Hand-over note: open fibre laser sheet cutter with a rolling slat table

I visited a small machine builder that makes cutting machines to order for steel stockholders and job shops. They expect to sell 40 of these a year. Their customers lose time craning cut sheets off fixed tables, so new sheet must come in at one end while the cut sheet leaves at the other.

**Work**
- Sheets of 2000 x 6000 mm, up to 16 mm steel (1510 kg), cut in one lay.
- Both long axes: 100 m/min and 1 g. Cut position within 0.1 mm.
- Head: 3.5 kg, 2 kW, QBH fibre. The fibre bends no tighter than 200 mm where it moves and 150 mm at rest.
- Everything on the moving parts must be able to pass 200 mm over the slats, because cut pieces tip up.
- The table moves a full sheet length in 30 s.

**Site**
- Existing feed tables hand the sheet over at 780 mm. Cut sheets must end below 250 mm, for floor skids.
- At most 10 m long, 3.9 m wide and 2.3 m high. At most 9 t with cabinet, source and chiller, which stand apart.
- Slag is cleared by one person without tools, from the right as seen from the unloading end.
- Fume goes off below the sheet. The site extractor draws 4000 m³/h and stands at the feeding end.
- 380 V three-phase, 50 Hz, 6 kW continuous for drives and controls. Source, chiller and extractor have their own feeds.
- The machine stands in a laser-safe fence. Its door switch and the emergency stops must cut beam and motion.

**Money and means**
- Build cost: 45,000 euros without source and chiller.
- They saw, laser-cut, bend, weld, turn, mill and paint. Castings, forgings, extrusions, mouldings, gears, grinding and heat treatment come from suppliers nearby.

---

**1. What moves: the head, not the sheet**

Moving a 6 m sheet under a fixed beam takes 12 m of floor, and we have 10. So the head travels over a sheet that lies still.

A one-sided arm would leave the table open, but it must reach 2305 mm from its rail to the far edge of the field. With our beam section (I about 68 x 10⁶ mm⁴, aluminium), an estimated 75 kg carriage bends it 736·2305³/(3·69000·68·10⁶) = 0.64 mm. Carried on both sides over 2610 mm, the same beam sags 0.06 mm. The beam therefore runs on a rail at each side.

The travel sets the bed's length: 6000 field + 210 overrun + 420 beam seat + 2 x 255 for shut bellows = 7140 mm.

**2. A bed that is ground only where it matters**

Each side is a ladder of 12.7 mm wall box tube. The four chords weigh 1.7 t. Cast with 25 mm walls they would weigh about 3 t, use up most of the reserve under 9 t and need a 7 m pattern.

The cost aim rules out machining whole chord faces. Narrow pads are shimmed to a line within 0.15 mm on the stress-relieved bed and stitch-welded. Then 0.4 mm is ground off their tops and the rail shoulder in one set-up.

The widest gap between posts is 1240 mm. Even without the tail plate inside it, 1.9 kN from the gantry bends the top chord by only 0.02 mm.

**3. Long axes: rack and pinion**

A 50 mm ball screw 6.5 m long whips at about 290 rpm. At a lead of 50 it would have to turn at 2000. A helical rack has no such limit.

The pinion advances 200 mm a turn. Through 5:1, 100 m/min is 2500 rpm at the motor, above its rated 1500 but within the 3000 that such motors allow.

| Axis | Needed at 1 g | Rated | Peak |
|---|---|---|---|
| Y, 315 kg (estimate) | 3.1 kN | 2.45 kN | 6.9 kN |
| X, 75 kg (estimate) | 0.74 kN | 0.80 kN | 2.1 kN |

- Y has a servo on each side, and each homes on its own dog, which squares the gantry. Leaving out the motors' own inertia and their lower torque above 1500 rpm, it may accelerate for (2.45/3.1)² = 62% of the time with the carriage mid-beam, and for about 45% with it at one end, where the near side moves 186 kg.
- The same reducer, plate and pinion serve all three drives. Slots in the plate set the backlash to 0.03 mm.
- The rack overhangs its pad, so the pinion tips pass 2.35 mm beside the pad whatever their height.
- At peak force, with the carriage at one end, the near side stops in 186·1.667²/(2·3450) = 75 mm plus reaction time and motor inertia. The buffers stand 105 mm outside the field, 100 beyond the limit switches; to be tested at full speed.

**4. Beam, carriage and head**

The beam is a four-chamber 6063 extrusion of about 86 kg. A steel box of the same outline with 8 mm walls weighs 140 kg and needs relieving and machining over 2.9 m. On the extrusion only the seats are ground. One size 25 rail lies on top and one on the front.

Z needs a brake, because the head would fall. A 400 W brake servo turns a 16 x 10 screw and gives 715 N. An estimated 15 kg slide needs 0.3 kN to rise at 1 g. With 250 mm of travel the nozzle reaches nearly 9 mm below the slat tips at its lower stop, and parks 231 mm above them.

**5. The table**

Two double-pitch chains carry 101 U-shaped slats, 127 mm apart. Each has two rows of teeth, so the sheet is supported every 63.5 mm. The slats burn away in use. They are laser-cut from 3 mm black steel and held by two screws each.

The flat run is 6032.5 mm. Slats, chains and sheet weigh about 2550 kg. At a friction of 0.12 they need 3.0 kN, or 370 N m on the 122.7 mm sprocket radius. A 2 kW brake servo through 80:1 gives 710 N m and moves 0.25 m/s.

**6. In at 780, out at floor level**

Five idle rollers, level with the slat tips, take the sheet from the feed table. They stand behind the laser's reach.

A level outfeed table for a whole sheet would add 6 m. A powered lowering table breaks the cost aim. A 1695 mm ramp of plain tube leads down at about 13 degrees. Its bars start 24 mm below the rear rail's top and end 2 mm above the front one's, so no edge catches the sheet. Two links hold the ramp to the bed against a sliding sheet.

**7. Slag and fume**

Ridges over the ties between the feet, and sloping end sheets, drop the slag into six wheeled pans. These pull out to the right, the rear three under the cable tray.

The bottom chords double as ducts to the extractor at the feeding end, which saves separate pipework. Five zones each have two dampers, and only one zone opens at a time. The extractor's 1.11 m³/s over 2.51 x 1.24 m gives 0.36 m/s down a bare zone. The air cylinders sit behind the side panels, and their brackets shield them from sparks.

**8. Lines and stops**

All lines come in at a connector panel on the right. Those for the gantry run on through enclosed drag chains. The fibre moves on radii of 208 mm or more. Bellows cover rails and racks.

Three stop buttons and the fence switch share one loop. It cuts beam, gas and drive power and drops the brakes. The Y and X motors are then shorted, and the gantry stops in an estimated 220 mm. A move that brakes at 1 g for the field's edge starts 142 mm before it, so 247 mm remain to the buffer.

**Making, at 40 a year**
- Bed, ramp, chain guides: sawn tube and bar, laser-cut plates, MAG-welded. No castings or moulds.
- Covers, pans, trays, slats: laser-cut and bent sheet.
- Beam seats: aluminium plate, TIG-welded, then skimmed.
- Carriage plates, Z slide, nut block: milled or laser-cut aluminium.
- Shaft ends and roller journals: turned, then welded into tubes.
- Bought: rails, racks, pinions, reducers, servos, ball screw, bearings, chains, sprockets, bellows, drag chains, head, air cylinders, valves, switches.

**Assembly**
1. Weld and relieve the bed; fit and grind the pads; paint; level on twelve feet.
2. Fit dampers, shafts, table drive, chains, slats and rollers.
3. Fit side panels, Y rails, racks and seats; fit the Y drives and set their backlash.
4. Set the beam on its seats, square it, screw it down, then ream and dowel both together.
5. Add X rails, rack, carriage and X drive, then the Z axis and head.
6. Run the lines, then close with bellows and covers; bolt on the ramp; roll in the pans.

In service, slats unscrew from above. The tail bearings have 68 mm of adjustment, enough to take two links out of a worn chain.

**Check**
- Travel 2000 x 6000 mm: met. The first 48.5 mm lie over slats that already turn down, less than one tooth spacing.
- 1510 kg sheet: met on the slats (0.31 kN on each of 47, under 50 MPa of 235), missed on the outfeed roller, the weak spot. Half a sheet bends it to 155 MPa, and 304 yields near 205; a whole sheet balanced on it would make 310. It needs a stronger tube, journals and bearings before release, then a test with a full sheet.
- 100 m/min: met, at 2500 of 3000 rpm. 1 g: met in force on the estimated masses; weigh the gantry.
- 0.1 mm: to be tested. Backlash and 3 arcmin in the reducer lose up to 0.06 mm at a reversal before compensation.
- 200 mm clearance: met, 231.
- Sheet length in 30 s: met, 24 s.
- Heights: met at the ramp's foot, 780 in and 191 out of 250 allowed. Whether every sheet slides down by itself isn't shown: 13 degrees needs a friction below 0.23, and dry steel can have more. The ramp needs rollers or a puller before release, then a test.
- Size: met, 9055 x 3480 x 2070 mm. Mass: not shown. The machine's 7600 kg leave 1400 kg for cabinet, source and chiller, whose weights must be added up before release.
- 6 kW: met. The cutting axes are rated 3.85 kW together and the 24 V supply 0.24 kW, which leaves 1.9 kW for losses, and the table's 2 kW runs when they stand. Starts at 1 g briefly take more.
- Fibre radii: met, 208 mm moving (200 allowed) and 150 at rest (150 allowed).
- Slag from the right, without tools: met. By one person: not shown. A full pan holds 0.24 m³; work out its weight against its four 1.5 kN wheels and set a fill line, then test the pull.
- Fume: missed at the unloading end, to be tested elsewhere. The first 340 mm of the field lie ahead of the first partition and have no intakes of their own, so fume from there can reach the people at the unloading end. They need extraction of their own before release. The model still has the weak outfeed roller and lacks this extraction and the ramp's rollers or puller.
- Stop loop: to be tested with the fence.
- Cost: not costed against the 45,000 euros; parts and shop hours must be priced first. Ground pads, shared drives, chord ducts and the unpowered ramp serve it.

design.py (build123d, millimetres) builds the pieces and their assembly, and ends with product, the parts list, where each made piece names the folder of its shop programs. Its other words: bodies: what moves as one, the first standing still; joins: how the copies of a body hold; joints: a tree, each at 0 in the pose drawn; stops: copies that meet at the end of a range; couples: gears, screws, belts and cables; cables: drawn only; order: each copy with the way it comes from, and how far; show: about six seconds of the product at work; slings: cloth or cord fast to two bodies; carries: the load of its use; yearly: how many are made in a year; spec: the ratings, loads, sizes and flows of such a product; drives: what moves each axis; tools: tool points with their payload; tolerances: datums, sizes and fits that matter, by piece. Part 1 of 6:

FILE: design.py
"""Open fiber laser sheet cutter with a rolling slat table: 2000 x 6000 travel.

x runs along the beam, y along the bed (the ramp is at -y), z up. Left pieces are the right ones, turned or mirrored.
"""
import math

from build123d import *


# ---- Stock
SKIN, PANEL, SHEET, STRAP, HEAVY, PLATE, SLAB, TUBE_WALL = 1.52, 1.9, 3.04, 4.76, 6.35, 9.53, 12.7, 3.175
PITCH = {3: 0.5, 4: 0.7, 5: 0.8, 6: 1, 8: 1.25, 10: 1.5, 12: 1.75, 14: 2, 16: 2, 20: 2.5}
CLEAR = {3: 3.4, 4: 4.5, 5: 5.5, 6: 6.6, 8: 9, 10: 11, 12: 13.5}
PILOT = 3.3  # for 4.2 tapping screws
SIDES = (1, -1)
EAST, WEST, BACK, FRONT, UP, DOWN = (1, 0, 0), (-1, 0, 0), (0, 1, 0), (0, -1, 0), (0, 0, 1), (0, 0, -1)

# ---- Bed: two welded ladder frames and their cross members
BED_MID, CHORD_L = 3595, 3570  # each chord and pad is two lengths butted at mid-bed
BED_Y0, BED_Y1 = BED_MID - CHORD_L, BED_MID + CHORD_L
INNER, CHORD_W, CHORD_WALL = 1255, 203.2, 12.7
CHORD_X, OUTER = INNER + CHORD_W / 2, INNER + CHORD_W
DECK, TOP_H, LOW_Z, LOW_H = 780, 127, 205, 152.4
POST_Z, POST_D = LOW_Z + LOW_H, 152.4
POST_H = DECK - TOP_H - POST_Z
BAY = 620
STATION = [460 + BAY * k for k in range(11)]
CROSS, TIE = 101.6, 76.2
POST_Y = STATION[1:9] + STATION[10:]
FOOT_X, FOOT_D, FOOT_H, FOOT_Y, FOOT_CUP = 1370, 160, 30, STATION[::2], (21, 12)
SOLE_Z, SOLE_W, SOLE_L, SOLE_T = 52, 101.6, 220, 25.4
GUSSET_Y, CAP_TOP, CAP_LOW, APRON_X, APRON_H = 100, 900, 625, 1235, 190
BUFFER_D, BUFFER_H, BUFFER_X, BUFFER_Z = 25, 20, 1395, 851
STOP_W, STOP_T, STOP_H = 31.75, 38.1, 84

# ---- Slag: a ridge roofs the tie between each pair of feet, so every wall falls at 45 degrees into an open throat over a wheeled pan
RIDGE_Z, RIDGE_RUN, RIDGE_L, HOPPER_CLIP = 325, 180, 2480, 15
TIE_Z = RIDGE_Z - (STRAP + TIE / 2) * math.sqrt(2)
PAN_Y, HEAD_PAN_Y = STATION[1::2], 135  # between the feet, and under the head shaft, where the slats tip over
PAN_L, PAN_Z, PAN_PULL, PAN, HEAD_PAN = 2200, 12, 2800, (910, 123), (330, 85)  # width and height
PAN_RIB_X, PAN_RIB_H, WHEEL_X, WHEEL_D, WHEEL_W = 365, 80, 800, 80, 25
HANDLE_D, HANDLE_L, HANDLE_W, HANDLE_R, HANDLE_DROP = 15.875, 410, 240, 40, 20

# ---- Fume: partitions, ridges and the end apron make five zones; the bottom chords are the ducts, and the two dampers of one zone open at a time
# 4000 m3/h at 27 m/s in the spigots: 0.4 m/s down a bare zone, over 1 m/s past the edges of a sheet
PARTITION_Y, PARTITION_Z = [y + CROSS / 2 for y in FOOT_Y[:-1]], (450, 470, 695)  # bottom, bottom over the lower chains, top
DAMPER_Y = [STATION[k] + BAY / 2 for k in (1, 3, 4, 6, 8)]
INTAKE_D, INTAKES = 50, [(x, 60 * k) for x in (-30, 30) for k in range(-2, 3)]
DAMPER_LID, DAMPER_STROKE, LID_SCREWS = (136, 316), 50, (-32, 32)
CYLINDER, YOKE_T, BRACKET_W = (42, 93, 90), 10, 101.6
CYLINDER_Z = STRAP + YOKE_T + DAMPER_STROKE
CYLINDER_BOLTS, DAMPER_VALVE = [(y, CYLINDER_Z + 15) for y in (-17, 17)], (30, 60, 50)
SPIGOT, SPIGOT_L, OUTLET_TOP = (177.8, 127), 100, 410

# ---- Conveyor; the slats lie flat under a whole 6000 sheet, which is cut in one lay
LINK, SPROCKET_TEETH, RUN_LINKS = 63.5, 12, 95  # double-pitch chain C2100
PITCH_R = LINK / 2 / math.sin(math.pi / SPROCKET_TEETH)
ROLLER_D, LINK_H, PIN_D, TAB_TOP, TAB_X = 19.05, 28.8, 9.5, 22, -33
SIDE_ROLLER = (31.75, 22, 19)  # diameter, distance from the chain's middle and width
SHAFT_Z, HEAD_Y, CHAIN_X = 563, 220, 1150
RUN_L = RUN_LINKS * LINK
RUN_MID, TAIL_Y = HEAD_Y + RUN_L / 2, HEAD_Y + RUN_L
SLAT_L, SLAT_H, TOOTH_PITCH, TOOTH_H = 2330, 72, 50, 30
TABLE_Z = SHAFT_Z + PITCH_R + TAB_TOP + SLAT_H
SLAT_BOLTS = [(s * (CHAIN_X + TAB_X), 0, SHEET) for s in SIDES]
TUBE_D, TUBE_X, HUB_X, SEAT_D, JOURNAL_D, DRIVE_D = 88.9, 1070, 1090, 60, 50, 40
SPROCKET_KEY, DRIVE_KEY = (18, 11, 56, 1125), (12, 8, 100, 1368)  # DIN 6885 width, height, length and place
UNIT_BOLTS = [(y, z) for y in (-55.5, 55.5) for z in (-55.5, 55.5)]  # UCF210
UNIT_G, UNIT_Z = 18, 54.6
SHAFT_ROOM = 3  # from each shoulder to its bearing or gearbox, for the welded bed's width; the rings' set screws hold the shaft
GEAR_X0, GEAR_X1, INPUT_Z, GEAR_FACE = 1288, 1448, -23, 220
TORQUE_EYE = (110, -163)
HEAD_PLATE = (BED_Y0 - HEAD_Y, STATION[1] - POST_D / 2 - HEAD_Y)
TAIL_PLATE, TAIL_CROSS = (-440, 200), -370  # from the tail shaft: the plate's ends, and the cross member between the two plates
CROSS_Y = STATION[:9] + [TAIL_Y + TAIL_CROSS] + STATION[10:]
TAKE_UP, LUG_Y, LUG_T, LUG_L, LUG_H, TENSION_X = (-12, 56), -135, 19.05, 44, 50.8, 1239  # more than the 63.5 of two links taken out
NUT_BAR = (31.75, 143, 19.05)
GUIDE_MID, GUIDE_L, GUIDE_W, CARRIER_H, CARRIER_WALL = 3240, 5680, 76.2, 38.1, 6.35
CHAIN_RAIL, RAIL_LEAD = (15.875, 23.812), 60  # the upper run's rollers roll on it, between the link plates
CARRIER_TOP = SHAFT_Z + PITCH_R - ROLLER_D / 2 - CHAIN_RAIL[1]
CROSS_Z = CARRIER_TOP - CARRIER_H - CROSS / 2
TRACK_W, TRACK_L, TRACK_NOSE, TRACK_LEAD, TRACK_R = 82.55, 2985, 120, 20, 40  # the lower run's side rollers roll on it; its noses reach under the sprockets
TRACK_Z = SHAFT_Z - PITCH_R - SIDE_ROLLER[0] / 2

# ---- Infeed rollers, level with the slats' tips, and the outfeed roller
INFEED_GAP, INFEED_PITCH = 240, 150  # all five stand close together behind the tail shaft, out of the beam's reach
INFEED_D, INFEED_X, INFEED_Y = 50.8, 1140, [TAIL_Y + INFEED_GAP + INFEED_PITCH * k for k in range(5)]
INFEED_Z = TABLE_Z - INFEED_D / 2
PILLOW_X, PILLOW_H, PILLOW_E, PILLOW_G = 1198, 33.3, 95, 14  # UCP204
LEDGE_W, LEDGE_H, LEDGE_L = 76.2, 63.5, 4 * INFEED_PITCH + 130
OUTFEED_D, OUTFEED_X, OUTFEED_Z, OUTFEED_PILLOW_X = 63.5, 1200, 695, 1300  # half of a full 16 mm sheet bends it to 155 MPa
OUTFEED_Y = BED_Y0 - PLATE - PILLOW_H

# ---- Side panels and corner covers
PANEL_L, PANEL_X, PANEL_STEP, PANEL_LOW = 2 * CHORD_L / 3, 1485, 245, 215  # three panels a side
BOLT_PITCH, PANEL_BOLT_X, LIP_BOLT_Z, STRIP_BOLT_Z = PANEL_L / 4, 1428, 231, 746
CHORD_BOLTS = [BOLT_PITCH * (k - 2.5) for k in range(6)]
PANEL_BOLTS = CHORD_BOLTS[1:5]
STRIP_W, STRIP_H, STRIP_T, STRIP_L, STRIP_TOP = 76.2, 50.8, 3.175, 5425, 783
STRIP_MID = BED_Y0 + 5 * BOLT_PITCH
STRIP_BOLTS = [BOLT_PITCH * (k - 4.5) for k in range(10)]
DOG_Y, DOG_Z, DOG_BOLTS, DOG_W, DOG_OUT, DOG_FLAG = (915, 6570), (738, 700), (-18, 18), 60, 36, 110
DOG_PAD, DOG_RISE = (28.575, 31.75), 116  # the pads are welded to the bed and reach through the panel
STOP_Y, STOP_Z, ENTRY_Y, ENTRY_Z, ENTRY_D = 520, 625, 3820, 490, 60
COVER_X0, COVER_X1 = 1215, 1500
COVER_X, COVER_W = (COVER_X0 + COVER_X1) / 2, COVER_X1 - COVER_X0
NOSE = [(270, 905), (-30, 905), (-92, 850), (-92, 195), (-10, 105), (270, 105)]  # near cover, side view
NOSE_Y, NOSE_BOLT_Z = NOSE[2][0], (790, 245)
NOSE_GAPS = [(-42, 672, 718), (125, 365, 718), (25, 215, 248)]  # start, bottom and top of the inner wall's notches for outfeed journal, head bearing and ramp lug
NOSE_BOLTS = [(x, z) for z in NOSE_BOLT_Z for x in (-55, 55)]
COVER_POST_D, COVER_POST_L = 31.75, BED_Y0 - PLATE - NOSE_Y - PANEL
SIDE_INLAY = [(240, 130), (240, 875), (-15, 875), (-62, 835), (-62, 205), (5, 130)]
INLAY_BOLTS = [(y, z) for y in (20, 225) for z in (150, 860)]
FRONT_INLAY = (205, 225, 815)
TAIL_FRONT, TAIL_TOP, TAIL_LOW, TAIL_R = 6940, 912, 175, 40
TAIL_BACK = BED_Y1 + PLATE
TAIL_BOLTS = [(x, z) for x in (-70, 70) for z in (390, 735)]
FRAME_BOLTS, TAB_BOLTS, CAP_W = [(x, 860) for x in (-116, 116)], (-60, 60), 248

# ---- Ramp
RAMP_X, RAMP_BACK, RAMP_FRONT, RAMP_TOP, RAMP_LEG = 1154, -85, -1780, 573, 122
RAMP_TUBE, RAMP_WALL, BAR_TUBE, BAR_WALL, BAR_PITCH = 66.675, 3, 28.575, 3.175, 318
BAR_DROP, BAR_PROUD = 24, 2  # a bar's top starts under the rear rail's and ends over the front rail's, so that no edge meets the sheet
SCARF_NOSE, WEDGE_END = 6, 300  # the scarf is milled on a short length that is butted on
RAMP_LINK_X, RAMP_LINK_W, RAMP_LUG_Y, RAMP_LUG_Z = RAMP_X - RAMP_TUBE / 2, 50.8, 60, 225  # keeps a sheet that slides down from pushing the ramp away
RAMP_LINK_L, RAMP_LUG_L = RAMP_LUG_Y + RAMP_LINK_W / 2 - RAMP_BACK, 160
RAMP_RUN = RAMP_BACK - RAMP_FRONT - 2 * RAMP_TUBE
RAMP_RISE = RAMP_TOP - RAMP_LEG - RAMP_TUBE
RAMP_SLOPE = math.degrees(math.atan2(RAMP_RISE, RAMP_RUN))
BAR_SLOPE = math.degrees(math.atan2(RAMP_RISE - BAR_DROP - BAR_PROUD, RAMP_RUN))

# ---- Ball rails: width, height, waist, hole pitch, screw, hole, counterbore and its depth; block: top, gap, width, length, steel length, hole grid, thread depth
RAIL = {30: (28, 26, 20.5, 80, 8, 9, 14, 12), 25: (23, 22, 16.6, 60, 6, 7, 11, 9), 15: (15, 15, 11, 60, 4, 4.5, 7.5, 5.3)}
BLOCK = {30: (45, 6, 60, 97.4, 70, 40, 10), 25: (40, 5.5, 48, 84, 58, 35, 8), 15: (28, 4.3, 34, 61.4, 39.4, 26, 5)}
Y_RAIL_L, X_RAIL_L, Z_RAIL_L = 2240, 2460, 440
Y_RAIL_RUN = 3 * Y_RAIL_L  # no joint of a rail lies over a joint of its pad

# ---- Rack and pinion drives, the same on Y and X
TEETH, RACK_PITCH, HELIX, MODULE, BACKLASH = 30, 20 / 3, math.tan(math.radians(19.53)), 2, 0.03  # backlash over both flanks, as the slots set it
PINION_R = TEETH * RACK_PITCH / 2 / math.pi
RACK_W, RACK_BOLT_PITCH, RACK_BOLT_Y, RACK_SINK = 24, 125, -14, 7
RACK_BACK = RACK_W - MODULE
REDUCTION, OUT_D, OUT_L, PINION_DROP, PINION_W = 5, 25, 65, 71, 26
REDUCER_H, REDUCER_PILOT, PILOT_PLAY = 125, 80, 0.03
REDUCER_BOLTS = [(x * 50 / 2 ** 0.5, y * 50 / 2 ** 0.5) for x in SIDES for y in SIDES]
DRIVE_PLATE, DRIVE_SLOTS = (112, 190, PLATE), [(x, y) for x in (-40, 40) for y in (-80, 80)]
OUT_KEY = (8, 7, 25, -49)
SERVO = {130: (110, 145, 9, 12, 22, 40), 60: (50, 70, 5.5, 7, 14, 30)}  # pilot, bolt circle, hole, flange, shaft and its length
HUB_SCREW = (16.5, -5, -21)  # across the slit of the hub that grips a servo's shaft
Y_SERVO_L, X_SERVO_L, Z_SERVO_L, TABLE_SERVO_L = 165, 135, 145, 260

# ---- Y axis
# A limit switch trips TRIP outside the field, and the buffer stands OVERRUN further: from 100 m/min the gantry stops in 90 and the carriage in 75
TRIP, OVERRUN, Y_FIELD = 5, 100, (-1745, 4255)
Y_RANGE = (Y_FIELD[0] - TRIP - OVERRUN, Y_FIELD[1] + TRIP + OVERRUN)
# The welded bed is stress-relieved before its pads go on. They are shimmed to a laser line within 0.15 and stitch-welded,
# so that 0.4 off their tops and off the rails' shoulders cleans up in one set-up: ground in place of milled
RAIL_PAD_W, RAIL_PAD_H, RACK_PAD_W, RACK_PAD_H, SHOULDER_STOCK, RACK_RUN = 31.75, 21.8, 38.1, 25, 0.4, 6500
RACK_OVERHANG = 6.35  # the rack's teeth stand out past their pad, so that the pinion passes beside the pad at any height
RAIL_X = 1305
SHOULDER_X = RAIL_X + RAIL[30][0] / 2
PAD_X = SHOULDER_X - SHOULDER_STOCK  # where the two pads meet
RACK_X = PAD_X + RACK_PAD_W + RACK_OVERHANG - MODULE  # pitch line
PINION_X = RACK_X + PINION_R
SEAT_Z = DECK + RAIL_PAD_H + BLOCK[30][0]
SEAT_Y0, SEAT_L, SEAT_X1, SEAT_T = 2130, 420, 1475, 20
SEAT_Y1, SEAT_TOP = SEAT_Y0 + SEAT_L, SEAT_Z + SEAT_T
BLOCK_Y, PINION_Y, WEB_Y, DRIP_Y = (60, 360), 290, 145, 175  # from the seat's front
SEAT_WINDOW, LOW_WALL = (104, 96), 63
SEAT_BOLT_Z, SEAT_BOLT_Y = 945, (70, 330, 390)
SEAT_COVER_Z, SEAT_COVER_BOLTS = (790, 1028), [((WEB_Y + PLATE) / 2, 15), ((WEB_Y + PLATE) / 2, 148), (SEAT_L - PLATE / 2, 25)]
HOME_DOG, HOME_Y, HOME_HOLE_Y = (19.05, 120, 47.625), 60, 115  # each side homes on a dog of its own, which squares the gantry
Y_BELLOWS, TAB_Z = (CHORD_X, 220, 787, 900), 912  # middle, width, bottom, top
# A fold has two walls of cloth and a stiffener of 1. On Y, 105 folds open to 6516 and shut to 248, for a gap of 6465 to 255; on X, 40 give 2486 and 98, for 2430 to 220
FOLD_WALL, FOLD_OPEN, FOLD_SHUT, FOLD_PITCH, CLOTH, FRAME_T = 35, 62, 2.3, 60, 0.35, 3
STIFFENER_T, STIFFENER_W, Y_TOE_W = 1, 30, 15  # the Y stiffeners' toes slide on chord and side panel, and keep the folds over the buffers
Y_FOLDS = math.ceil((SEAT_Y0 + Y_RANGE[1] - BED_Y0 - 2 * FRAME_T) / FOLD_OPEN)
GUARD_X, GUARD_Y, GUARD_Z, GUARD_HOLE = 1546.5, (60, 690), (810, 922), (-1516, 280, 20.5)  # 2.7 from switch to dog
Y_SWITCHES = [(y + s * (DOG_FLAG / 2 + TRIP) - end - SEAT_Y0, z + DOG_RISE + 21) for s, y, z, end in zip(SIDES, DOG_Y, DOG_Z, Y_FIELD)]

# ---- Beam and its covers
BEAM_Y, BEAM_Z, BEAM_W, BEAM_H, BEAM_X = 2115, 1050, 180, 220, 1450
FLANGE_W, FLANGE_T, BEAM_STEP, STEP_DROP, VOID_R = 25, 15, 117, 20, 3
BEAM_BOLTS = [(x, y) for x in (1280, 1350, 1420) for y in (-14, BEAM_W + 14)]
BEAM_DOWELS, DOWEL_HOLE = [(1315, -14), (1385, BEAM_W + 14)], 7.98  # drilled and reamed through beam and seat together, once the beam is square and screwed down
END_BOLTS = [(20, BEAM_H - 8), (95, BEAM_H - 8), (-12, 7.5), (BEAM_W + 12, 7.5)]
TOP_RAIL_Y, FRONT_RAIL_Z, X_RACK_Y, X_RACK_RUN, X_STOP_Y = 30, 60, 122, 2500, 76
X_STOP_W, X_STOP_TOE, X_STOP_HEEL, X_STOP_BOLTS, X_BUFFER_Z = 25, (-150, 0, 19), (22, 50, 16), [(-110, 12), (38, 16)], 32  # from, to and height
X_PINION_Y = X_RACK_Y + PINION_R
X_BELLOWS = (2240, 372, 1052, 1350, 1250)  # middle, depth, bottom, top, bottom of the rear skirt
X_FOOT_W, X_LIP, X_GUIDE_PLAY = 30, 15, 1  # the X stiffeners stand on the beam's front edge and rear step, between the top rail and a lip
X_FRAME_BOLTS = [(2048, 1100), (2048, 1280), (2432, 1290)]
END_X0, END_X1, CAP_X, END_Y, END_D, END_Z0, END_Z1 = 1435, 1735, 1740, 2240, 400, 1045, 1355
SADDLE_L, SADDLE_Z, END_CAP_L, MOTOR_GAP = 140, 1185, 25, (2340, 1180)
END_COVER_BOLTS, END_SIDE_Z = (-140, 140), 1255  # two screws on top, one in the front and one in the rear
OILER_AT, END_BOARD_AT, OIL_HOLE, BEAM_EARTH, DRIP_D = (2152, 1185), (2315, 1290), (135, 150), (95, 75), 4.2
X_CHAIN_Y = 2540
TRAY_Y, TRAY_W, TRAY_H, X_TRAY_L, X_TRAY_X, TRAY_ARMS = 2560, 140, 50, 1480, (650, -830), (-1150, -250, 250, 1150)
TRAY_BAR_W, TRAY_BAR_HEEL, TRAY_BAR_BOLTS, TRAY_BOLT = 50.8, 60, [(x, 14) for x in (-14, 14)], 52
TRAY_BAR_REACH = TRAY_Y - BEAM_Y - BEAM_W

# ---- Carriage; its pieces are drawn about the corner where the Z base meets the top plate
CAR_X, X_FIELD, CAR_W = -70, (-930, 1070), 234
X_RANGE = (X_FIELD[0] - TRIP - OVERRUN, X_FIELD[1] + TRIP + OVERRUN)
CAR = (CAR_X, BEAM_Y - BLOCK[25][0], BEAM_Z + BEAM_H + BLOCK[25][0])
TOP_L, TOP_T, X_BLOCK_X = 310, 20, 60
CAR_RAIL_Y, CAR_RAIL_Z, CAR_PINION_Y = BLOCK[25][0] + TOP_RAIL_Y, FRONT_RAIL_Z - BEAM_H - BLOCK[25][0], BLOCK[25][0] + X_PINION_Y
BASE_Z0, BASE_Z1, BASE_WEB, BASE_T, RIB_W = -245, 225, 20, 39, 22
BASE_BOLTS = [(x, TOP_T / 2) for x in (-105, -25, 25, 105)]
CHEEK_T = 7.94
CHEEK_X = CAR_W / 2 + CHEEK_T
CHEEK = [(-75, -258), (11, -258), (11, -13), (255, -13), (255, -65), (364, -65), (364, 110), (100, 220), (-75, 220)]
CHEEK_BOLTS = [(-10, -130), (-10, 190), (40, 10), (290, 10)]
HOOD_BOLTS = [(-55, -190), (-55, 150), (305, 90)]
DECK_Y0, DECK_Y1, DECK_BOLTS = 262, 580, [(x, y) for x in (-95, 95) for y in (275, 298)]
DECK_TOP, DECK_EARTH, CAR_DRIP = TOP_T + HEAVY, (25, 325), (106, BLOCK[25][0] + X_RACK_Y)
SHELF_X, SHELF_W, SHELF_BOLTS, X_MOUTH = -95, 60, [(-70, 450), (-70, 480)], -130
CAR_BOARD_AT, VALVE_AT, LEAD_HOLE_Y = (-55, 530), (60, 535), 110
X_SWITCH_X, X_SWITCH_Y = 95, BLOCK[25][0] + X_STOP_Y
X_FOLDS = math.ceil((BEAM_X - CAR_X - X_RANGE[0] - CHEEK_X - 2 * FRAME_T) / FOLD_OPEN)

# ---- Z axis, in the carriage's frame
Z_RANGE, LEAD = (-240, 10), 10
Z_RAIL_X, Z_RAIL_Z, Z_BLOCK_Z = 60, -15, (40, 155)
SCREW_Y, FIXED_Z, SUPPORT_L, FLOAT_L, RING_T = -45, 152, 25, 20, 10
NUT_L, NUT_FLANGE = 57, 10
NUT_TOP = FIXED_Z - RING_T - Z_RANGE[1]
FLOAT_Z = NUT_TOP - NUT_L + Z_RANGE[0] - RING_T
NUT_BOLTS = [(19 * math.cos(math.radians(a)), 19 * math.sin(math.radians(a))) for a in (45, 135, 225, 315)]
NUT_BLOCK, COUPLING_SCREWS = (64, 43, 40), [(11, -3, z) for z in (6, 29)]
SLIDE_Y, SLIDE_T, SLIDE_W, SLIDE_Z0, SLIDE_Z1 = -BASE_T - BLOCK[15][0], 16, 160, -205, 185
SLIDE_FACE = SLIDE_Y - SLIDE_T
CARRY_BOLTS = [(x, NUT_TOP - NUT_FLANGE - z) for x in (-24, 24) for z in (10, 30)]
MOTOR_PLATE_T, MOTOR_PLATE_BOLTS = 12, [(-39, -10), (39, -10)]
NOZZLE_Z, OPTIC_OFFSET = -299, 75.5  # the nozzle reaches 8 under the slats' tips, so it finds a thin sheet on sagging slats
HEAD_BOLTS = [(x, z) for x in (-50, 50) for z in (111, 188)]  # cutting head: 100 x 77, 111 over the nozzle
RISER_BOLTS, MAST_BOLTS = [(x, z) for x in (-20, 20) for z in (150, 172)], [(-39, 200), (39, 200)]
Z_SWITCH_X, FLAG_Z, FLAG_W = 100, 100, 30
Z_SWITCH_Z = (FLAG_Z + Z_RANGE[1] + FLAG_W / 2 - TRIP, FLAG_Z + Z_RANGE[0] - FLAG_W / 2 + TRIP)

# ---- Hood, in the carriage's frame
HOOD_X = CHEEK_X + SKIN
HOOD_FRONT, HOOD_BACK, HOOD_LOW, HOOD_TOP, HOOD_STEP = -275, 585, -250, 390, (-35, 42)
WING_X, WING_DEPTH, WING_Z, EAR = 22, 30, (-110, 200), (-212, 335)
LID_FRONT, LID_BOLTS, EAR_BOLTS = -222, (-150, 200, 540), [(-245, -215), (-245, 300)]
LID_SLOT, LID_STRIP = (96, 263), (130, -150, 200)  # width and ends
STRIP_SCREWS = [(x, y) for x in (-57, 57) for y in (-125, 175)]
VENTS = [(-175, 205), (-130, -150)]
CHAIN_WINDOW, CHAIN_FLANGE, CHAIN_FLANGE_BOLTS = (88, 60, 20), (126, 112, 34), [(y, z) for y in (-54, 54) for z in (-12, 80)]  # width, height and middle over the shelf

# ---- Cable chains: width, height, link, bend radius, straight at the fixed and at the moving end; the fiber needs R200 where it moves and R150 at rest
Y_CHAIN, X_CHAIN, Z_CHAIN, FIBER_R = (120, 60, 75, 200, 990, 2245), (90, 45, 55, 200, 1130, 840), (84, 45, 50, 215, 170, 170), 150
CHAIN_END, CHAIN_FLOOR, CHAIN_BOLT = 50, 4, 15
Y_TRAY_X, Y_TRAY_W, Y_TRAY_H, Y_TRAY_L, Y_TRAY_Y, Y_ARM, Y_ARM_X0 = 1590, 170, 70, 1880, (4340, 6220), 50.8, 1300
Y_ARM_BOLTS, Y_TRAY_BOLT = (-620, 660), 68
Y_CHAIN_AT = (Y_TRAY_X, 3925, LOW_Z + SHEET + Y_CHAIN[1] / 2)
Y_CHAIN_TOP, Y_MOUTH = Y_CHAIN_AT[2] + 2 * Y_CHAIN[3], Y_CHAIN_AT[1] + Y_CHAIN[4] - Y_CHAIN[5]
ARM_Y, ARM_JOG = SEAT_Y0 + sum(SEAT_BOLT_Y[1:]) / 2, 38
ARM_HALF, ARM_EDGE, ARM_NECK, ARM_TAPER, ARM_R = 50, 20, -50, -155, 10  # the tab runs on to the seat's front screw
RISER_X, RISER_Y, RISER_Z, RISER_LIP = 1660, (2470, 2650), (705, 1000), 30  # the cover over the lines between the Y chain and the X tray
RISER_SCREWS = [(y, z) for y in (RISER_Y[0] - 18, RISER_Y[1] + 18) for z in (725, 875)]
X_TRAY_Z = BEAM_Z
X_CHAIN_AT = (CAR_X + X_MOUTH + X_CHAIN[4] - X_CHAIN[5], X_CHAIN_Y, X_TRAY_Z + PANEL + X_CHAIN[1] / 2)
SHELF_Z = X_CHAIN_AT[2] + 2 * X_CHAIN[3] - X_CHAIN[1] / 2 - CAR[2]
Z_CHAIN_Y, Z_CHAIN_Z = 235, 345
SOCKET_Y, SOCKET_H, SOCKET_Z, SOCKET_BOX = 3440, 340, 245, (139.7, 177.8, 90)
EARTH, EARTH_LUG = (60, 3630), (12, 1, 6.5, 20)  # under a bottom chord; ring, thickness, barrel and reach
TOOTHED_WASHER = (6.4, 11, 0.7)  # DIN 6797 A, pressed flat
SOCKETS = [(32, 103), (-32, 130)]  # place and screw pitch: size 16B for power and 24B for signals, so that neither plug fits the other
PORTS, SOCKET_SIDE_BOLTS = [(x, z) for z in (60, 120) for x in (-42, 0, 42) if x or z > 60], [(22, 20), (48, 52)]
BOX_BOLTS, GLAND_T = [(s * (SOCKET_BOX[0] - PLATE) / 2, z) for s in SIDES for z in (-65, 65)], 12
CORDS = [(11, 11, 11, 8, 5, 5, 11, 5), (7, 7, 7, 6, 8, 8, 4, 7, 7, 6, 6, 5)]  # the cables behind each socket
FIBER_PORT, FIBER_HOLE = (0, 60), 40  # lets the QBH plug through
BOARD, BOARD_BOLTS, STANDOFF = (80, 60, 1.6), [(x, y) for x in (-35, 35) for y in (-25, 25)], 10
TRUNK_PLUG, OUTPUT_PLUG, INPUT_PLUGS = (-14.5, -1), (18, 1), [(9.5, -1), (23.5, -1), (-22, 1), (-7, 1)]  # place along the board and which edge
SWITCH, SWITCH_BOLTS = (18, 35, 18), (-5.5, 5.5)


# ================================================================ Features

def way(point, direction):
    """A place at the point whose +z is the direction."""
    return Plane(origin=point, z_dir=direction).location


def block(x0, x1, y0, y1, z0, z1, mode=Mode.ADD):
    with Locations(((x0 + x1) / 2, (y0 + y1) / 2, (z0 + z1) / 2)):
        Box(abs(x1 - x0), abs(y1 - y0), abs(z1 - z0), mode=mode)


def boss(points, direction, d, length, mode=Mode.ADD):
    with Locations(*[way(p, direction) for p in points]):
        Cylinder(d / 2, length, align=(Align.CENTER, Align.CENTER, Align.MIN), mode=mode)


def drill(points, direction, d, depth):
    boss(points, direction, d, depth, Mode.SUBTRACT)


def tap(points, direction, d, depth):
    """Blind threads, with the tap drill four pitches deeper."""
    core, floor = round(d - PITCH[d] + 0.01, 1) / 2, depth + 4 * PITCH[d]
    with BuildPart(mode=Mode.PRIVATE) as tool:
        with BuildSketch(Plane.XZ):
            Polygon((0, 0), (d / 2, 0), (d / 2, depth), (core, depth), (core, floor), (0, floor + core * math.tan(math.radians(31))), align=None)
        revolve(axis=Axis.Z)
    with Locations(*[way(p, direction) for p in points]):
        add(tool.part, mode=Mode.SUBTRACT)


def outline(points, radius=0):
    """A flat face from its corners."""
    area = sum(a[0] * b[1] - a[1] * b[0] for a, b in zip(points, points[1:] + points[:1]))
    with BuildSketch(mode=Mode.PRIVATE) as face:
        Polygon(*(points if area > 0 else points[::-1]), align=None)
        if radius:
            fillet(face.vertices(), radius)
    return face.sketch


def beside(points, t):
    """The line that runs t to the left of the points."""
    normals = [Vector(a[1] - b[1], b[0] - a[0]).normalized() for a, b in zip(points, points[1:])]
    shifts = [(m + n) / (1 + m.dot(n)) * t for m, n in zip(normals[:1] + normals, normals + normals[-1:])]
    return [(p[0] + s.X, p[1] + s.Y) for p, s in zip(points, shifts)]


def bent(points, t, radius=None):
    """The section of a bent sheet: the metal lies left of the points, each bend has the inside radius."""
    radius, far = radius or round(t * 1.3 * 2) / 2, beside(points, t)
    with BuildSketch(mode=Mode.PRIVATE) as face:
        Polygon(*points, *far[::-1], align=None)
        for a, b, c, d in zip(points, points[1:], points[2:], far[1:]):
            turns_left = (b[0] - a[0]) * (c[1] - b[1]) > (b[1] - a[1]) * (c[0] - b[0])
            for corner, r in ((b, radius + t * turns_left), (d, radius + t * (not turns_left))):
                fillet(face.vertices().sort_by_distance((*corner, 0))[0], r)
    return face.sketch


def box_section(w, h, wall):
    with BuildSketch(mode=Mode.PRIVATE) as face:
        RectangleRounded(w, h, 1.5 * wall)
        RectangleRounded(w - 2 * wall, h - 2 * wall, 0.5 * wall, mode=Mode.SUBTRACT)
    return face.sketch


def turned(profile):
    """The half section of a round piece about z, from (radius, z) corners."""
    return Plane.XZ * outline(profile)


def slots(plane, points, length, width, depth, rotation=0):
    with BuildSketch(plane, mode=Mode.PRIVATE) as cut:
        with Locations(*points):
            SlotOverall(length, width, rotation=rotation)
    extrude(cut.sketch, amount=depth, both=True, mode=Mode.SUBTRACT)


def window(plane, points, w, h, depth, radius=5):
    with BuildSketch(plane, mode=Mode.PRIVATE) as cut:
        with Locations(*points):
            RectangleRounded(w, h, radius)
    extrude(cut.sketch, amount=depth, both=True, mode=Mode.SUBTRACT)


def keyseat(key, d, z):
    """A closed keyseat on the +x side of a shaft along z."""
    slots(Plane.YZ.offset(d / 2), [(0, z)], key[2], key[0], key_depth(key), 90)


def key_depth(key):
    return {8: 4, 12: 5, 18: 7}[key[0]]


def keyway(key, d, z0, z1):
    block(0, d / 2 - key_depth(key) + key[1] + 0.3, -key[0] / 2 - 0.01, key[0] / 2 + 0.01, z0, z1, Mode.SUBTRACT)


def spaced(length, pitch):
    """Hole places about the middle of a rail or rack."""
    count = int((length - 12) // pitch) + 1
    return [pitch * (k - (count - 1) / 2) for k in range(count)]


def grid(size, x=0, y=0):
    """The four holes of a guide block."""
    return [(x + i * BLOCK[size][5] / 2, y + j * BLOCK[size][5] / 2) for i in SIDES for j in SIDES]


def servo_bolts(frame):
    return [(x * SERVO[frame][1] / 8 ** 0.5, y * SERVO[frame][1] / 8 ** 0.5) for x in SIDES for y in SIDES]


def chain_bolts(y):
    return [(x, y) for x in (-CHAIN_BOLT, CHAIN_BOLT)]


def socket_bolts(pitch):
    return [(x, s * pitch / 2) for x in (-16, 16) for s in SIDES]


def cord_place(socket, k):
    """Where a socket's k-th cable leaves the box: two columns, about the box's middle."""
    return SOCKETS[socket][0] + 18 * (k % 2 - 0.5), 16 * (k // 2 - (len(CORDS[socket]) - 2) / 4)


# ================================================================ Bed

def make_top_chord():
    with BuildPart() as chord:
        extrude(Plane.XZ * box_section(CHORD_W, TOP_H, CHORD_WALL), amount=CHORD_L / 2, both=True)
        drill([(PANEL_BOLT_X - CHORD_X, y, TOP_H / 2) for y in CHORD_BOLTS], DOWN, 5, CHORD_WALL)
        drill([(-CHORD_W / 2, y, STRIP_BOLT_Z - DECK + TOP_H / 2) for y in CHORD_BOLTS], EAST, 5, CHORD_WALL)
    return chord.part


def bottom_chord(side, half):
    """Also a fume duct; side and half are 1 for right and rear."""
    middle = BED_MID + half * CHORD_L / 2
    with BuildPart() as chord:
        extrude(Plane.XZ * box_section(CHORD_W, LOW_H, CHORD_WALL), amount=CHORD_L / 2, both=True)
        drill([(side * CHORD_W / 2, y, LIP_BOLT_Z - LOW_Z - LOW_H / 2) for y in CHORD_BOLTS], (-side, 0, 0), 5, CHORD_WALL)
        drill([(x, at + y - middle, LOW_H / 2) for at in DAMPER_Y if abs(at - middle) < CHORD_L / 2 for x, y in INTAKES], DOWN, INTAKE_D, CHORD_WALL)
        if side == half == 1:
            drill([(EARTH[0], EARTH[1] - middle, -LOW_H / 2)], UP, 6, CHORD_WALL)  # earth point, masked from the paint
    return chord.part


def make_front_right_chord():
    return bottom_chord(1, -1)


def make_rear_right_chord():
    return bottom_chord(1, 1)


def make_front_left_chord():
    return bottom_chord(-1, -1)


def make_rear_left_chord():
    return bottom_chord(-1, 1)


def make_post():
    with BuildPart() as post:
        extrude(box_section(CHORD_W, POST_D, CHORD_WALL), amount=POST_H / 2, both=True)
        drill([(0, POST_D / 2, 0)], FRONT, 8.5, CHORD_WALL)  # weld vent
    return post.part


def make_cross_member():
    with BuildPart() as member:
        extrude(Plane.YZ * box_section(CROSS, CROSS, CHORD_WALL), amount=INNER, both=True)
        drill([(0, 0, -CROSS / 2)], UP, 8.5, CHORD_WALL)  # weld vent
    return member.part


def make_bottom_tie():
    """Stands on one corner, inside its ridge."""
    with BuildPart() as tie:
        extrude(Plane.YZ * box_section(TIE, TIE, PLATE), amount=INNER, both=True)
        drill([(0, 0, -TIE / 2)], UP, 8.5, PLATE)  # weld vent
    return tie.part


def make_rail_pad():
    """About the edge that meets the rack pad."""
    with BuildPart() as pad:
        block(-RAIL_PAD_W, 0, -Y_RAIL_RUN / 4, Y_RAIL_RUN / 4, 0, RAIL_PAD_H)
        drill([(RAIL_X - PAD_X, y, RAIL_PAD_H) for y in spaced(Y_RAIL_RUN / 2, RAIL[30][3])], DOWN, 8, RAIL_PAD_H)
    return pad.part


def make_rack_pad():
    """The step along its inner edge is the shoulder that the rail lies against."""
    with BuildPart() as pad:
        block(0, RACK_PAD_W, -RACK_RUN / 4, RACK_RUN / 4, 0, RACK_PAD_H)
        block(0, SHOULDER_STOCK, -RACK_RUN / 4, RACK_RUN / 4, RAIL_PAD_H, RACK_PAD_H, Mode.SUBTRACT)
        drill([(RACK_X + RACK_BOLT_Y - PAD_X, y, RACK_PAD_H) for y in spaced(RACK_RUN / 2, RACK_BOLT_PITCH)], DOWN, 6, RACK_PAD_H)
    return pad.part


def side_plate(t, y0, y1):
    """Stands flush inside, between the chords, and reaches onto their round corners."""
    corner = 1.5 * CHORD_WALL
    reach = corner - math.sqrt(corner ** 2 - (corner - t) ** 2) - 0.05
    block(-t / 2, t / 2, y0, y1, POST_Z - reach - SHAFT_Z, DECK - TOP_H + reach - SHAFT_Z)


def make_head_plate():
    """Carries a head bearing; the shaft goes in through the slot."""
    with BuildPart() as plate:
        side_plate(SLAB, *HEAD_PLATE)
        slots(Plane.YZ, [(-100, 0)], 260, 60, SLAB)
        drill([(SLAB / 2, y, z) for y, z in UNIT_BOLTS], WEST, 15.5, SLAB)
        drill([(SLAB / 2, *TORQUE_EYE)], WEST, 12, SLAB)
    return plate.part


def make_tail_plate():
    with BuildPart() as plate:
        side_plate(PLATE, *TAIL_PLATE)
        slots(Plane.YZ, [(y + sum(TAKE_UP) / 2, z) for y, z in UNIT_BOLTS], 15 + TAKE_UP[1] - TAKE_UP[0], 15, PLATE)
    return plate.part


def make_nut_bar():
    """Slides behind a tail plate, so that the bearing is loosened from the table's side alone."""
    w, length, t = NUT_BAR
    with BuildPart() as bar:
        block(-w / 2, w / 2, -length / 2, length / 2, 0, t)
        drill([(0, y, t) for _, y in UNIT_BOLTS[:2]], DOWN, 14, t)
    return bar.part


def make_end_apron():
    """Hangs from the last cross member and closes the far end."""
    with BuildPart() as apron:
        block(-APRON_X, APRON_X, -STRAP / 2, STRAP / 2, -APRON_H, 0)
    return apron.part


def make_tension_lug():
    with BuildPart() as lug:
        block(-LUG_L, 0, -LUG_T / 2, LUG_T / 2, -LUG_H / 2, LUG_H / 2)
        drill([(TENSION_X - INNER, -LUG_T / 2, 0)], BACK, 16, LUG_T)
    return lug.part


def make_guide_carrier():
    with BuildPart() as carrier:
        extrude(Plane.XZ * box_section(GUIDE_W, CARRIER_H, CARRIER_WALL), amount=GUIDE_L / 2, both=True)
    return carrier.part


def make_chain_rail():
    """Its ends slant to pick the rollers up."""
    w, h = CHAIN_RAIL
    top = GUIDE_L / 2 - h * math.tan(math.radians(RAIL_LEAD))
    with BuildPart() as rail:
        extrude(Plane.YZ * outline([(-GUIDE_L / 2, 0), (GUIDE_L / 2, 0), (top, h), (-top, h)]), amount=w / 2, both=True)
    return rail.part


def make_return_track():
    """Open on top, with its outer end bent down, so that a slack chain rolls onto it."""
    # Each side's track is two lengths, butt-welded at mid-run and dressed flush
    run, drop = TRACK_NOSE * math.cos(math.radians(TRACK_LEAD)), TRACK_NOSE * math.sin(math.radians(TRACK_LEAD))
    with BuildPart() as track:
        extrude(Plane.YZ * bent([(TRACK_L / 2 + run, -drop), (TRACK_L / 2, 0), (-TRACK_L / 2, 0)], PLATE, TRACK_R), amount=TRACK_W / 2, both=True)
    return track.part


def make_roller_ledge():
    with BuildPart() as ledge:
        extrude(Plane.XZ * outline([(0, 0), (LEDGE_W, 0), (LEDGE_W, SLAB), (SLAB, SLAB), (SLAB, LEDGE_H), (0, LEDGE_H)]), amount=LEDGE_L / 2, both=True)
        drill([(INNER - PILLOW_X, y - INFEED_Y[2] + s * PILLOW_E / 2, 0) for y in INFEED_Y for s in SIDES], UP, 10, SLAB)
    return ledge.part


def make_leg_gusset():
    height = LOW_Z - SOLE_Z - SOLE_T
    with BuildPart() as gusset:
        extrude(Plane.XZ * outline([(-SOLE_W / 2, 0), (30, 0), (80, height), (-105, height)]), amount=PLATE / 2, both=True)
    return gusset.part


def make_sole_plate():
    with BuildPart() as sole:
        block(-SOLE_W / 2, SOLE_W / 2, -SOLE_L / 2, SOLE_L / 2, 0, SOLE_T)
        drill([(0, 0, SOLE_T)], DOWN, 20, SOLE_T)
    return sole.part


def foot_profile():
    return [(0, 0), (FOOT_D / 2 - 1, 0), (FOOT_D / 2, 1), (FOOT_D / 2, 16), (FOOT_D / 2 - 6, 22), (25, FOOT_H), (0, FOOT_H)]


def make_foot():
    """The levelling bolt's tip turns in its cup."""
    with BuildPart() as foot:
        revolve(turned(foot_profile()), axis=Axis.Z)
        drill([(0, 0, FOOT_H)], DOWN, *FOOT_CUP)
    return foot.part


def make_top_cap():
    """Closes a top chord's far end and anchors a bellows."""
    with BuildPart() as cap:
        extrude(Plane.XZ * outline([(x * CAP_W / 2, z) for x, z in ((-1, -TOP_H), (1, -TOP_H), (1, CAP_TOP - DECK), (-1, CAP_TOP - DECK))], 6), amount=PLATE / 2, both=True)
        drill([(x, -PLATE / 2, z - DECK) for x, z in FRAME_BOLTS], BACK, 4, PLATE)
        drill([(x, -PLATE / 2, z - DECK) for x, z in TAIL_BOLTS if z > SHAFT_Z], BACK, 6, PLATE)
    return cap.part


def make_front_cap():
    """Closes a top chord's near end, anchors a bellows and carries the outfeed roller."""
    half = [(CHORD_W / 2, CAP_LOW - DECK), (CHORD_W / 2, 0), (CAP_W / 2, 25), (CAP_W / 2, CAP_TOP - DECK)]
    with BuildPart() as cap:
        extrude(Plane.XZ * outline(half + [(-x, z) for x, z in half[::-1]], 6), amount=PLATE / 2, both=True)
        drill([(x, -PLATE / 2, z - DECK) for x, z in FRAME_BOLTS], BACK, 4, PLATE)
        drill([(OUTFEED_PILLOW_X - CHORD_X, -PLATE / 2, OUTFEED_Z + s * PILLOW_E / 2 - DECK) for s in SIDES], BACK, 10, PLATE)
    return cap.part


def make_bottom_cap():
    with BuildPart() as cap:
        with BuildSketch(Plane.XZ):
            RectangleRounded(CHORD_W, LOW_H, 1.5 * CHORD_WALL)
        extrude(amount=PLATE / 2, both=True)
    return cap.part


def make_cover_post():
    with BuildPart() as post:
        boss([(0, 0, 0)], BACK, COVER_POST_D, COVER_POST_L)
        tap([(0, 0, 0)], BACK, 6, 16)
    return post.part


def make_buffer_post():
    with BuildPart() as post:
        block(-STOP_W / 2, STOP_W / 2, -STOP_T, 0, 0, STOP_H)
        tap([(0, 0, BUFFER_Z - DECK)], FRONT, 6, 21)
    return post.part


def make_home_dog():
    w, length, h = HOME_DOG
    with BuildPart() as dog:
        block(-w / 2, w / 2, -length, 0, 0, h)
    return dog.part


def make_dog_pad():
    t, h = DOG_PAD
    with BuildPart() as pad:
        block(-t, 0, -DOG_W / 2, DOG_W / 2, -h / 2, h / 2)
        tap([(0, y, 0) for y in DOG_BOLTS], WEST, 5, 14)
    return pad.part


def make_ramp_lug():
    with BuildPart() as lug:
        block(-RAMP_LUG_L, 0, -RAMP_LINK_W / 2, RAMP_LINK_W / 2, 0, SLAB)
        drill([(RAMP_LINK_X - INNER, 0, 0)], UP, 10, SLAB)
    return lug.part


def make_tray_arm():
    with BuildPart() as arm:
        extrude(Plane.YZ.offset(Y_ARM_X0 - Y_TRAY_X) * box_section(Y_ARM, Y_ARM, HEAVY), amount=Y_TRAY_X + Y_TRAY_W / 2 - Y_ARM_X0)
        drill([(s * Y_TRAY_BOLT, 0, Y_ARM / 2) for s in SIDES], DOWN, 5, HEAVY)
    return arm.part


def make_partition():
    """Parts two zones between the slats' upper and lower run; its ears lie under the guide carriers."""
    (low, ear, high), inner, outer, under = PARTITION_Z, CHAIN_X - GUIDE_W / 2, CHAIN_X + GUIDE_W / 2, CARRIER_TOP - CARRIER_H
    half = [(inner, low), (inner, ear), (outer, ear), (outer, under), (inner, under), (inner, high)]
    with BuildPart() as partition:
        extrude(Plane.XZ * outline(half + [(-x, z) for x, z in half[::-1]]), amount=-STRAP)
    return partition.part


def make_damper_bracket():
    """Hangs under the top chord; it carries the air cylinder and shields it from sparks."""
    face = -CYLINDER[0] / 2
    with BuildPart() as bracket:
        block(face - PLATE, face, -BRACKET_W / 2, BRACKET_W / 2, CYLINDER_Z, POST_H)
        drill([(face, y, z) for y, z in CYLINDER_BOLTS], WEST, 5, PLATE)
    return bracket.part


def make_damper_lid():
    with BuildPart() as lid:
        with BuildSketch():
            RectangleRounded(*DAMPER_LID, 12)
        extrude(amount=STRAP)
        with Locations(*[way((0, y, 0), DOWN) for y in LID_SCREWS]):
            CounterSinkHole(CLEAR[5] / 2, 5.7, counter_sink_angle=90)
    return lid.part


def make_duct_outlet():
    """Ends a bottom chord and carries the spigot and the far corner cover; about the chord's middle."""
    middle = LOW_Z + LOW_H / 2
    with BuildPart() as outlet:
        extrude(Plane.XZ * outline([(s * CHORD_W / 2, z - middle) for s, z in ((-1, LOW_Z), (1, LOW_Z), (1, OUTLET_TOP), (-1, OUTLET_TOP))], 1.5 * CHORD_WALL), amount=PLATE / 2, both=True)
        window(Plane.XZ, [(0, 0)], SPIGOT[0] - 2 * TUBE_WALL, SPIGOT[1] - 2 * TUBE_WALL, PLATE)
        drill([(x, -PLATE / 2, z - middle) for x, z in TAIL_BOLTS if z < SHAFT_Z], BACK, 6, PLATE)
    return outlet.part


def make_duct_spigot():
    """Takes the extractor's duct."""
    with BuildPart() as spigot:
        extrude(Plane.XZ * box_section(*SPIGOT, TUBE_WALL), amount=-SPIGOT_L)
    return spigot.part


def make_hopper_ridge():
    with BuildPart() as ridge:
        extrude(Plane.YZ * bent([(RIDGE_RUN, -RIDGE_RUN), (0, 0), (-RIDGE_RUN, -RIDGE_RUN)], STRAP), amount=RIDGE_L / 2, both=True)
    return ridge.part


def make_hopper_end():
    """Slopes from a bottom chord down between two ridges; y runs down the slope."""
    half = [(BAY - HOPPER_CLIP, 0)] + [(BAY - fall, fall * math.sqrt(2)) for fall in (HOPPER_CLIP, RIDGE_RUN)]
    with BuildPart() as end:
        extrude(outline(half + [(-x, y) for x, y in half[::-1]]), amount=STRAP)
    return end.part


def pan(length, width, height, t):
    """A tray with four flanges and open corners; its underside is z = 0."""
    edge = round(t * 1.3 * 2) / 2 + t + 0.5
    extrude(Plane.XZ * bent([(-length / 2, height), (-length / 2, 0), (length / 2, 0), (length / 2, height)], t), amount=width / 2 - edge, both=True)
    extrude(Plane.YZ * bent([(-width / 2, height), (-width / 2, 0), (width / 2, 0), (width / 2, height)], t), amount=length / 2 - edge, both=True)


def wheel_places(width):
    return [((x, s * width / 2, WHEEL_D / 2 - PAN_Z), (0, s, 0)) for x in (-WHEEL_X, WHEEL_X) for s in SIDES]


def make_slag_pan(size=PAN):
    with BuildPart() as tray:
        pan(PAN_L, *size, SHEET)
        for point, outward in wheel_places(size[0]):
            drill([point], -Vector(outward), CLEAR[10], SHEET)
    return tray.part


def make_head_pan():
    """Low enough to roll out under a near corner cover."""
    return make_slag_pan(HEAD_PAN)


def make_pan_rib():
    """Stiffens a pan's floor; its lower corners clear the bends."""
    half = [(PAN[0] / 2 - SHEET - 6, 0), (PAN[0] / 2 - SHEET, 6), (PAN[0] / 2 - SHEET, PAN_RIB_H)]
    with BuildPart() as rib:
        extrude(Plane.YZ * outline(half + [(-y, z) for y, z in half[::-1]]), amount=SHEET / 2, both=True)
    return rib.part

def make_pan_handle():
    """Reaches out past the side panel."""
    with BuildPart() as handle:
        with BuildLine() as path:
            FilletPolyline((0, -HANDLE_W / 2), (HANDLE_L, -HANDLE_W / 2), (HANDLE_L, HANDLE_W / 2), (0, HANDLE_W / 2), radius=HANDLE_R)
        with BuildSketch(Plane.YZ):
            with Locations((-HANDLE_W / 2, 0)):
                Circle(HANDLE_D / 2)
        sweep(path=path.line)
    return handle.part


# ================================================================ Conveyor and rollers

def make_slat():
    """A U with two rows of teeth that stand half a pitch apart."""
    half, count = (LINK + SHEET) / 2, SLAT_L // TOOTH_PITCH
    with BuildPart() as slat:
        extrude(Plane.YZ * bent([(-half, SLAT_H), (-half, 0), (half, 0), (half, SLAT_H)], SHEET), amount=SLAT_L / 2, both=True)
        for side in SIDES:
            tips = [TOOTH_PITCH * (k - (count - 1) / 2 + side / 4) for k in range(count)]
            saw = [(x + dx, z) for x in tips for dx, z in ((-TOOTH_PITCH / 2, SLAT_H - TOOTH_H), (-1.5, SLAT_H), (1.5, SLAT_H))]
            end = [(tips[-1] + TOOTH_PITCH / 2, SLAT_H - TOOTH_H), (SLAT_L, SLAT_H - TOOTH_H), (SLAT_L, 2 * SLAT_H), (-SLAT_L, 2 * SLAT_H), (-SLAT_L, SLAT_H - TOOTH_H)]
            extrude(Plane.XZ.offset(side * LINK / 2) * outline(saw + end), amount=SHEET, both=True, mode=Mode.SUBTRACT)
        slots(Plane.XY, [(x, 0) for x in spaced(2000, 400)], 340, 22, 2 * SHEET)  # slag and fume pass here
        drill(SLAT_BOLTS, DOWN, CLEAR[6], SHEET)
    return slat.part


def make_shaft_tube():
    with BuildPart() as tube:
        boss([(0, 0, -TUBE_X)], UP, TUBE_D, 2 * TUBE_X)
        drill([(0, 0, -TUBE_X)], UP, TUBE_D - 2 * PLATE, 2 * TUBE_X)
        drill([(TUBE_D / 2, 0, 0)], WEST, 4.5, PLATE + 1)  # weld vent
    return tube.part


def stub_profile(driven):
    """Radius and length from the end of the shaft's tube."""
    plug, hub, shoulder = (TUBE_D - 2 * PLATE - 0.14) / 2, HUB_X - TUBE_X, INNER - UNIT_Z - SHAFT_ROOM - TUBE_X
    seat, journal, drive = SEAT_D / 2 - 0.01, JOURNAL_D / 2 - 0.01, DRIVE_D / 2 - 0.01
    body = [(0, -50), (plug - 2, -50), (plug, -48), (plug, 0), (43, 0), (43, hub), (seat, hub), (seat, 94), (28, 96), (28, shoulder), (journal, shoulder)]
    step, end = GEAR_X0 - 5 - SHAFT_ROOM - TUBE_X, GEAR_X1 + 5 - TUBE_X if driven else INNER - SHAFT_ROOM - TUBE_X
    if driven:
        return body + [(journal, step - 1), (journal - 1, step), (drive, step), (drive, end - 1), (drive - 1, end), (0, end)]
    return body + [(journal, end - 1), (journal - 1, end), (0, end)]


def make_stub_shaft(driven=False):
    with BuildPart() as stub:
        revolve(turned(stub_profile(driven)), axis=Axis.Z)
        keyseat(SPROCKET_KEY, SEAT_D, SPROCKET_KEY[3] - TUBE_X)
        if driven:
            keyseat(DRIVE_KEY, DRIVE_D, DRIVE_KEY[3] - TUBE_X)
    return stub.part


def make_drive_stub():
    return make_stub_shaft(driven=True)


def make_infeed_roller(d=INFEED_D, half=INFEED_X):
    with BuildPart() as roller:
        boss([(0, 0, -half)], UP, d, 2 * half)
        drill([(0, 0, -half)], UP, d - 2 * PLATE, 2 * half)
    return roller.part


def make_outfeed_roller():
    """Leads the cut sheet from the slats to the ramp."""
    return make_infeed_roller(OUTFEED_D, OUTFEED_X)


def journal_profile(outfeed=False):
    """Radius and length from the end of the roller's tube."""
    d, reach, neck, grip = (OUTFEED_D, OUTFEED_PILLOW_X - OUTFEED_X, 16, 40) if outfeed else (INFEED_D, PILLOW_X - INFEED_X, 13, 20)
    plug, rim, shoulder, end = d / 2 - PLATE - 0.07, d // 2, reach - 12.7, reach + 22
    return [(0, -grip), (plug - 1, -grip), (plug, 1 - grip), (plug, 0), (rim, 0), (rim, 4), (rim - 1, 5), (neck, 5), (neck, shoulder), (9.99, shoulder), (9.99, end - 1), (8.99, end), (0, end)]


def make_roller_journal(outfeed=False):
    with BuildPart() as journal:
        revolve(turned(journal_profile(outfeed)), axis=Axis.Z)
    return journal.part


def make_outfeed_journal():
    return make_roller_journal(outfeed=True)


def make_edge_strip():
    with BuildPart() as strip:
        extrude(Plane.XZ * outline([(0, 0), (STRIP_W, 0), (STRIP_W, STRIP_T), (STRIP_T, STRIP_T), (STRIP_T, STRIP_H), (0, STRIP_H)]), amount=STRIP_L / 2, both=True)
        drill([(0, y, STRIP_TOP - STRIP_BOLT_Z) for y in STRIP_BOLTS], EAST, CLEAR[6], STRIP_T)
    return strip.part


# ================================================================ Panels and corner covers

def make_side_panel(holes=()):
    """About the chord's top outer corner; holes are (y, height over the floor, diameter) in the face."""
    face = PANEL_X - OUTER
    with BuildPart() as panel:
        extrude(Plane.XZ * bent([(PANEL, PANEL_LOW - DECK), (PANEL, PANEL_STEP - DECK), (face, PANEL_STEP - DECK), (face, PANEL), (PANEL_BOLT_X - 12 - OUTER, PANEL)], PANEL), amount=PANEL_L / 2, both=True)
        drill([(PANEL_BOLT_X - OUTER, y, PANEL) for y in PANEL_BOLTS], DOWN, CLEAR[6], PANEL)
        drill([(PANEL, y, LIP_BOLT_Z - DECK) for y in PANEL_BOLTS], WEST, CLEAR[6], PANEL)
        for y, z, d in holes:
            drill([(face, y, z - DECK)], WEST, d, PANEL)
    return panel.part


def dog_panel(k):
    """With a window for the near (0) or the far dog's pad."""
    with BuildPart() as panel:
        add(make_side_panel())
        window(Plane.YZ.offset(PANEL_X - OUTER), [(BED_MID + (2 * k - 1) * PANEL_L - DOG_Y[k], DOG_Z[k] - DECK)], DOG_W + 5, DOG_PAD[1] + 5, 2 * PANEL, 2)
    return panel.part


def make_front_left_panel():
    return dog_panel(0)


def make_rear_left_panel():
    return dog_panel(1)


def make_front_right_panel():
    return make_side_panel([(STOP_Y - BED_MID + PANEL_L, STOP_Z, 22.3)])


def make_entry_panel():
    return make_side_panel([(ENTRY_Y - BED_MID, ENTRY_Z, ENTRY_D)])


def make_limit_dog():
    """Its flag holds the switch through the whole overrun."""
    with BuildPart() as dog:
        extrude(Plane.XZ * bent([(STRAP, -DOG_PAD[1] / 2), (STRAP, DOG_RISE), (DOG_OUT, DOG_RISE), (DOG_OUT, DOG_RISE + 33)], STRAP), amount=DOG_FLAG / 2, both=True)
        for s in SIDES:
            block(0, STRAP, s * DOG_W / 2, s * DOG_FLAG, -DOG_PAD[1], DOG_RISE - 25, Mode.SUBTRACT)
        drill([(STRAP, y, 0) for y in DOG_BOLTS], WEST, CLEAR[5], STRAP)
    return dog.part
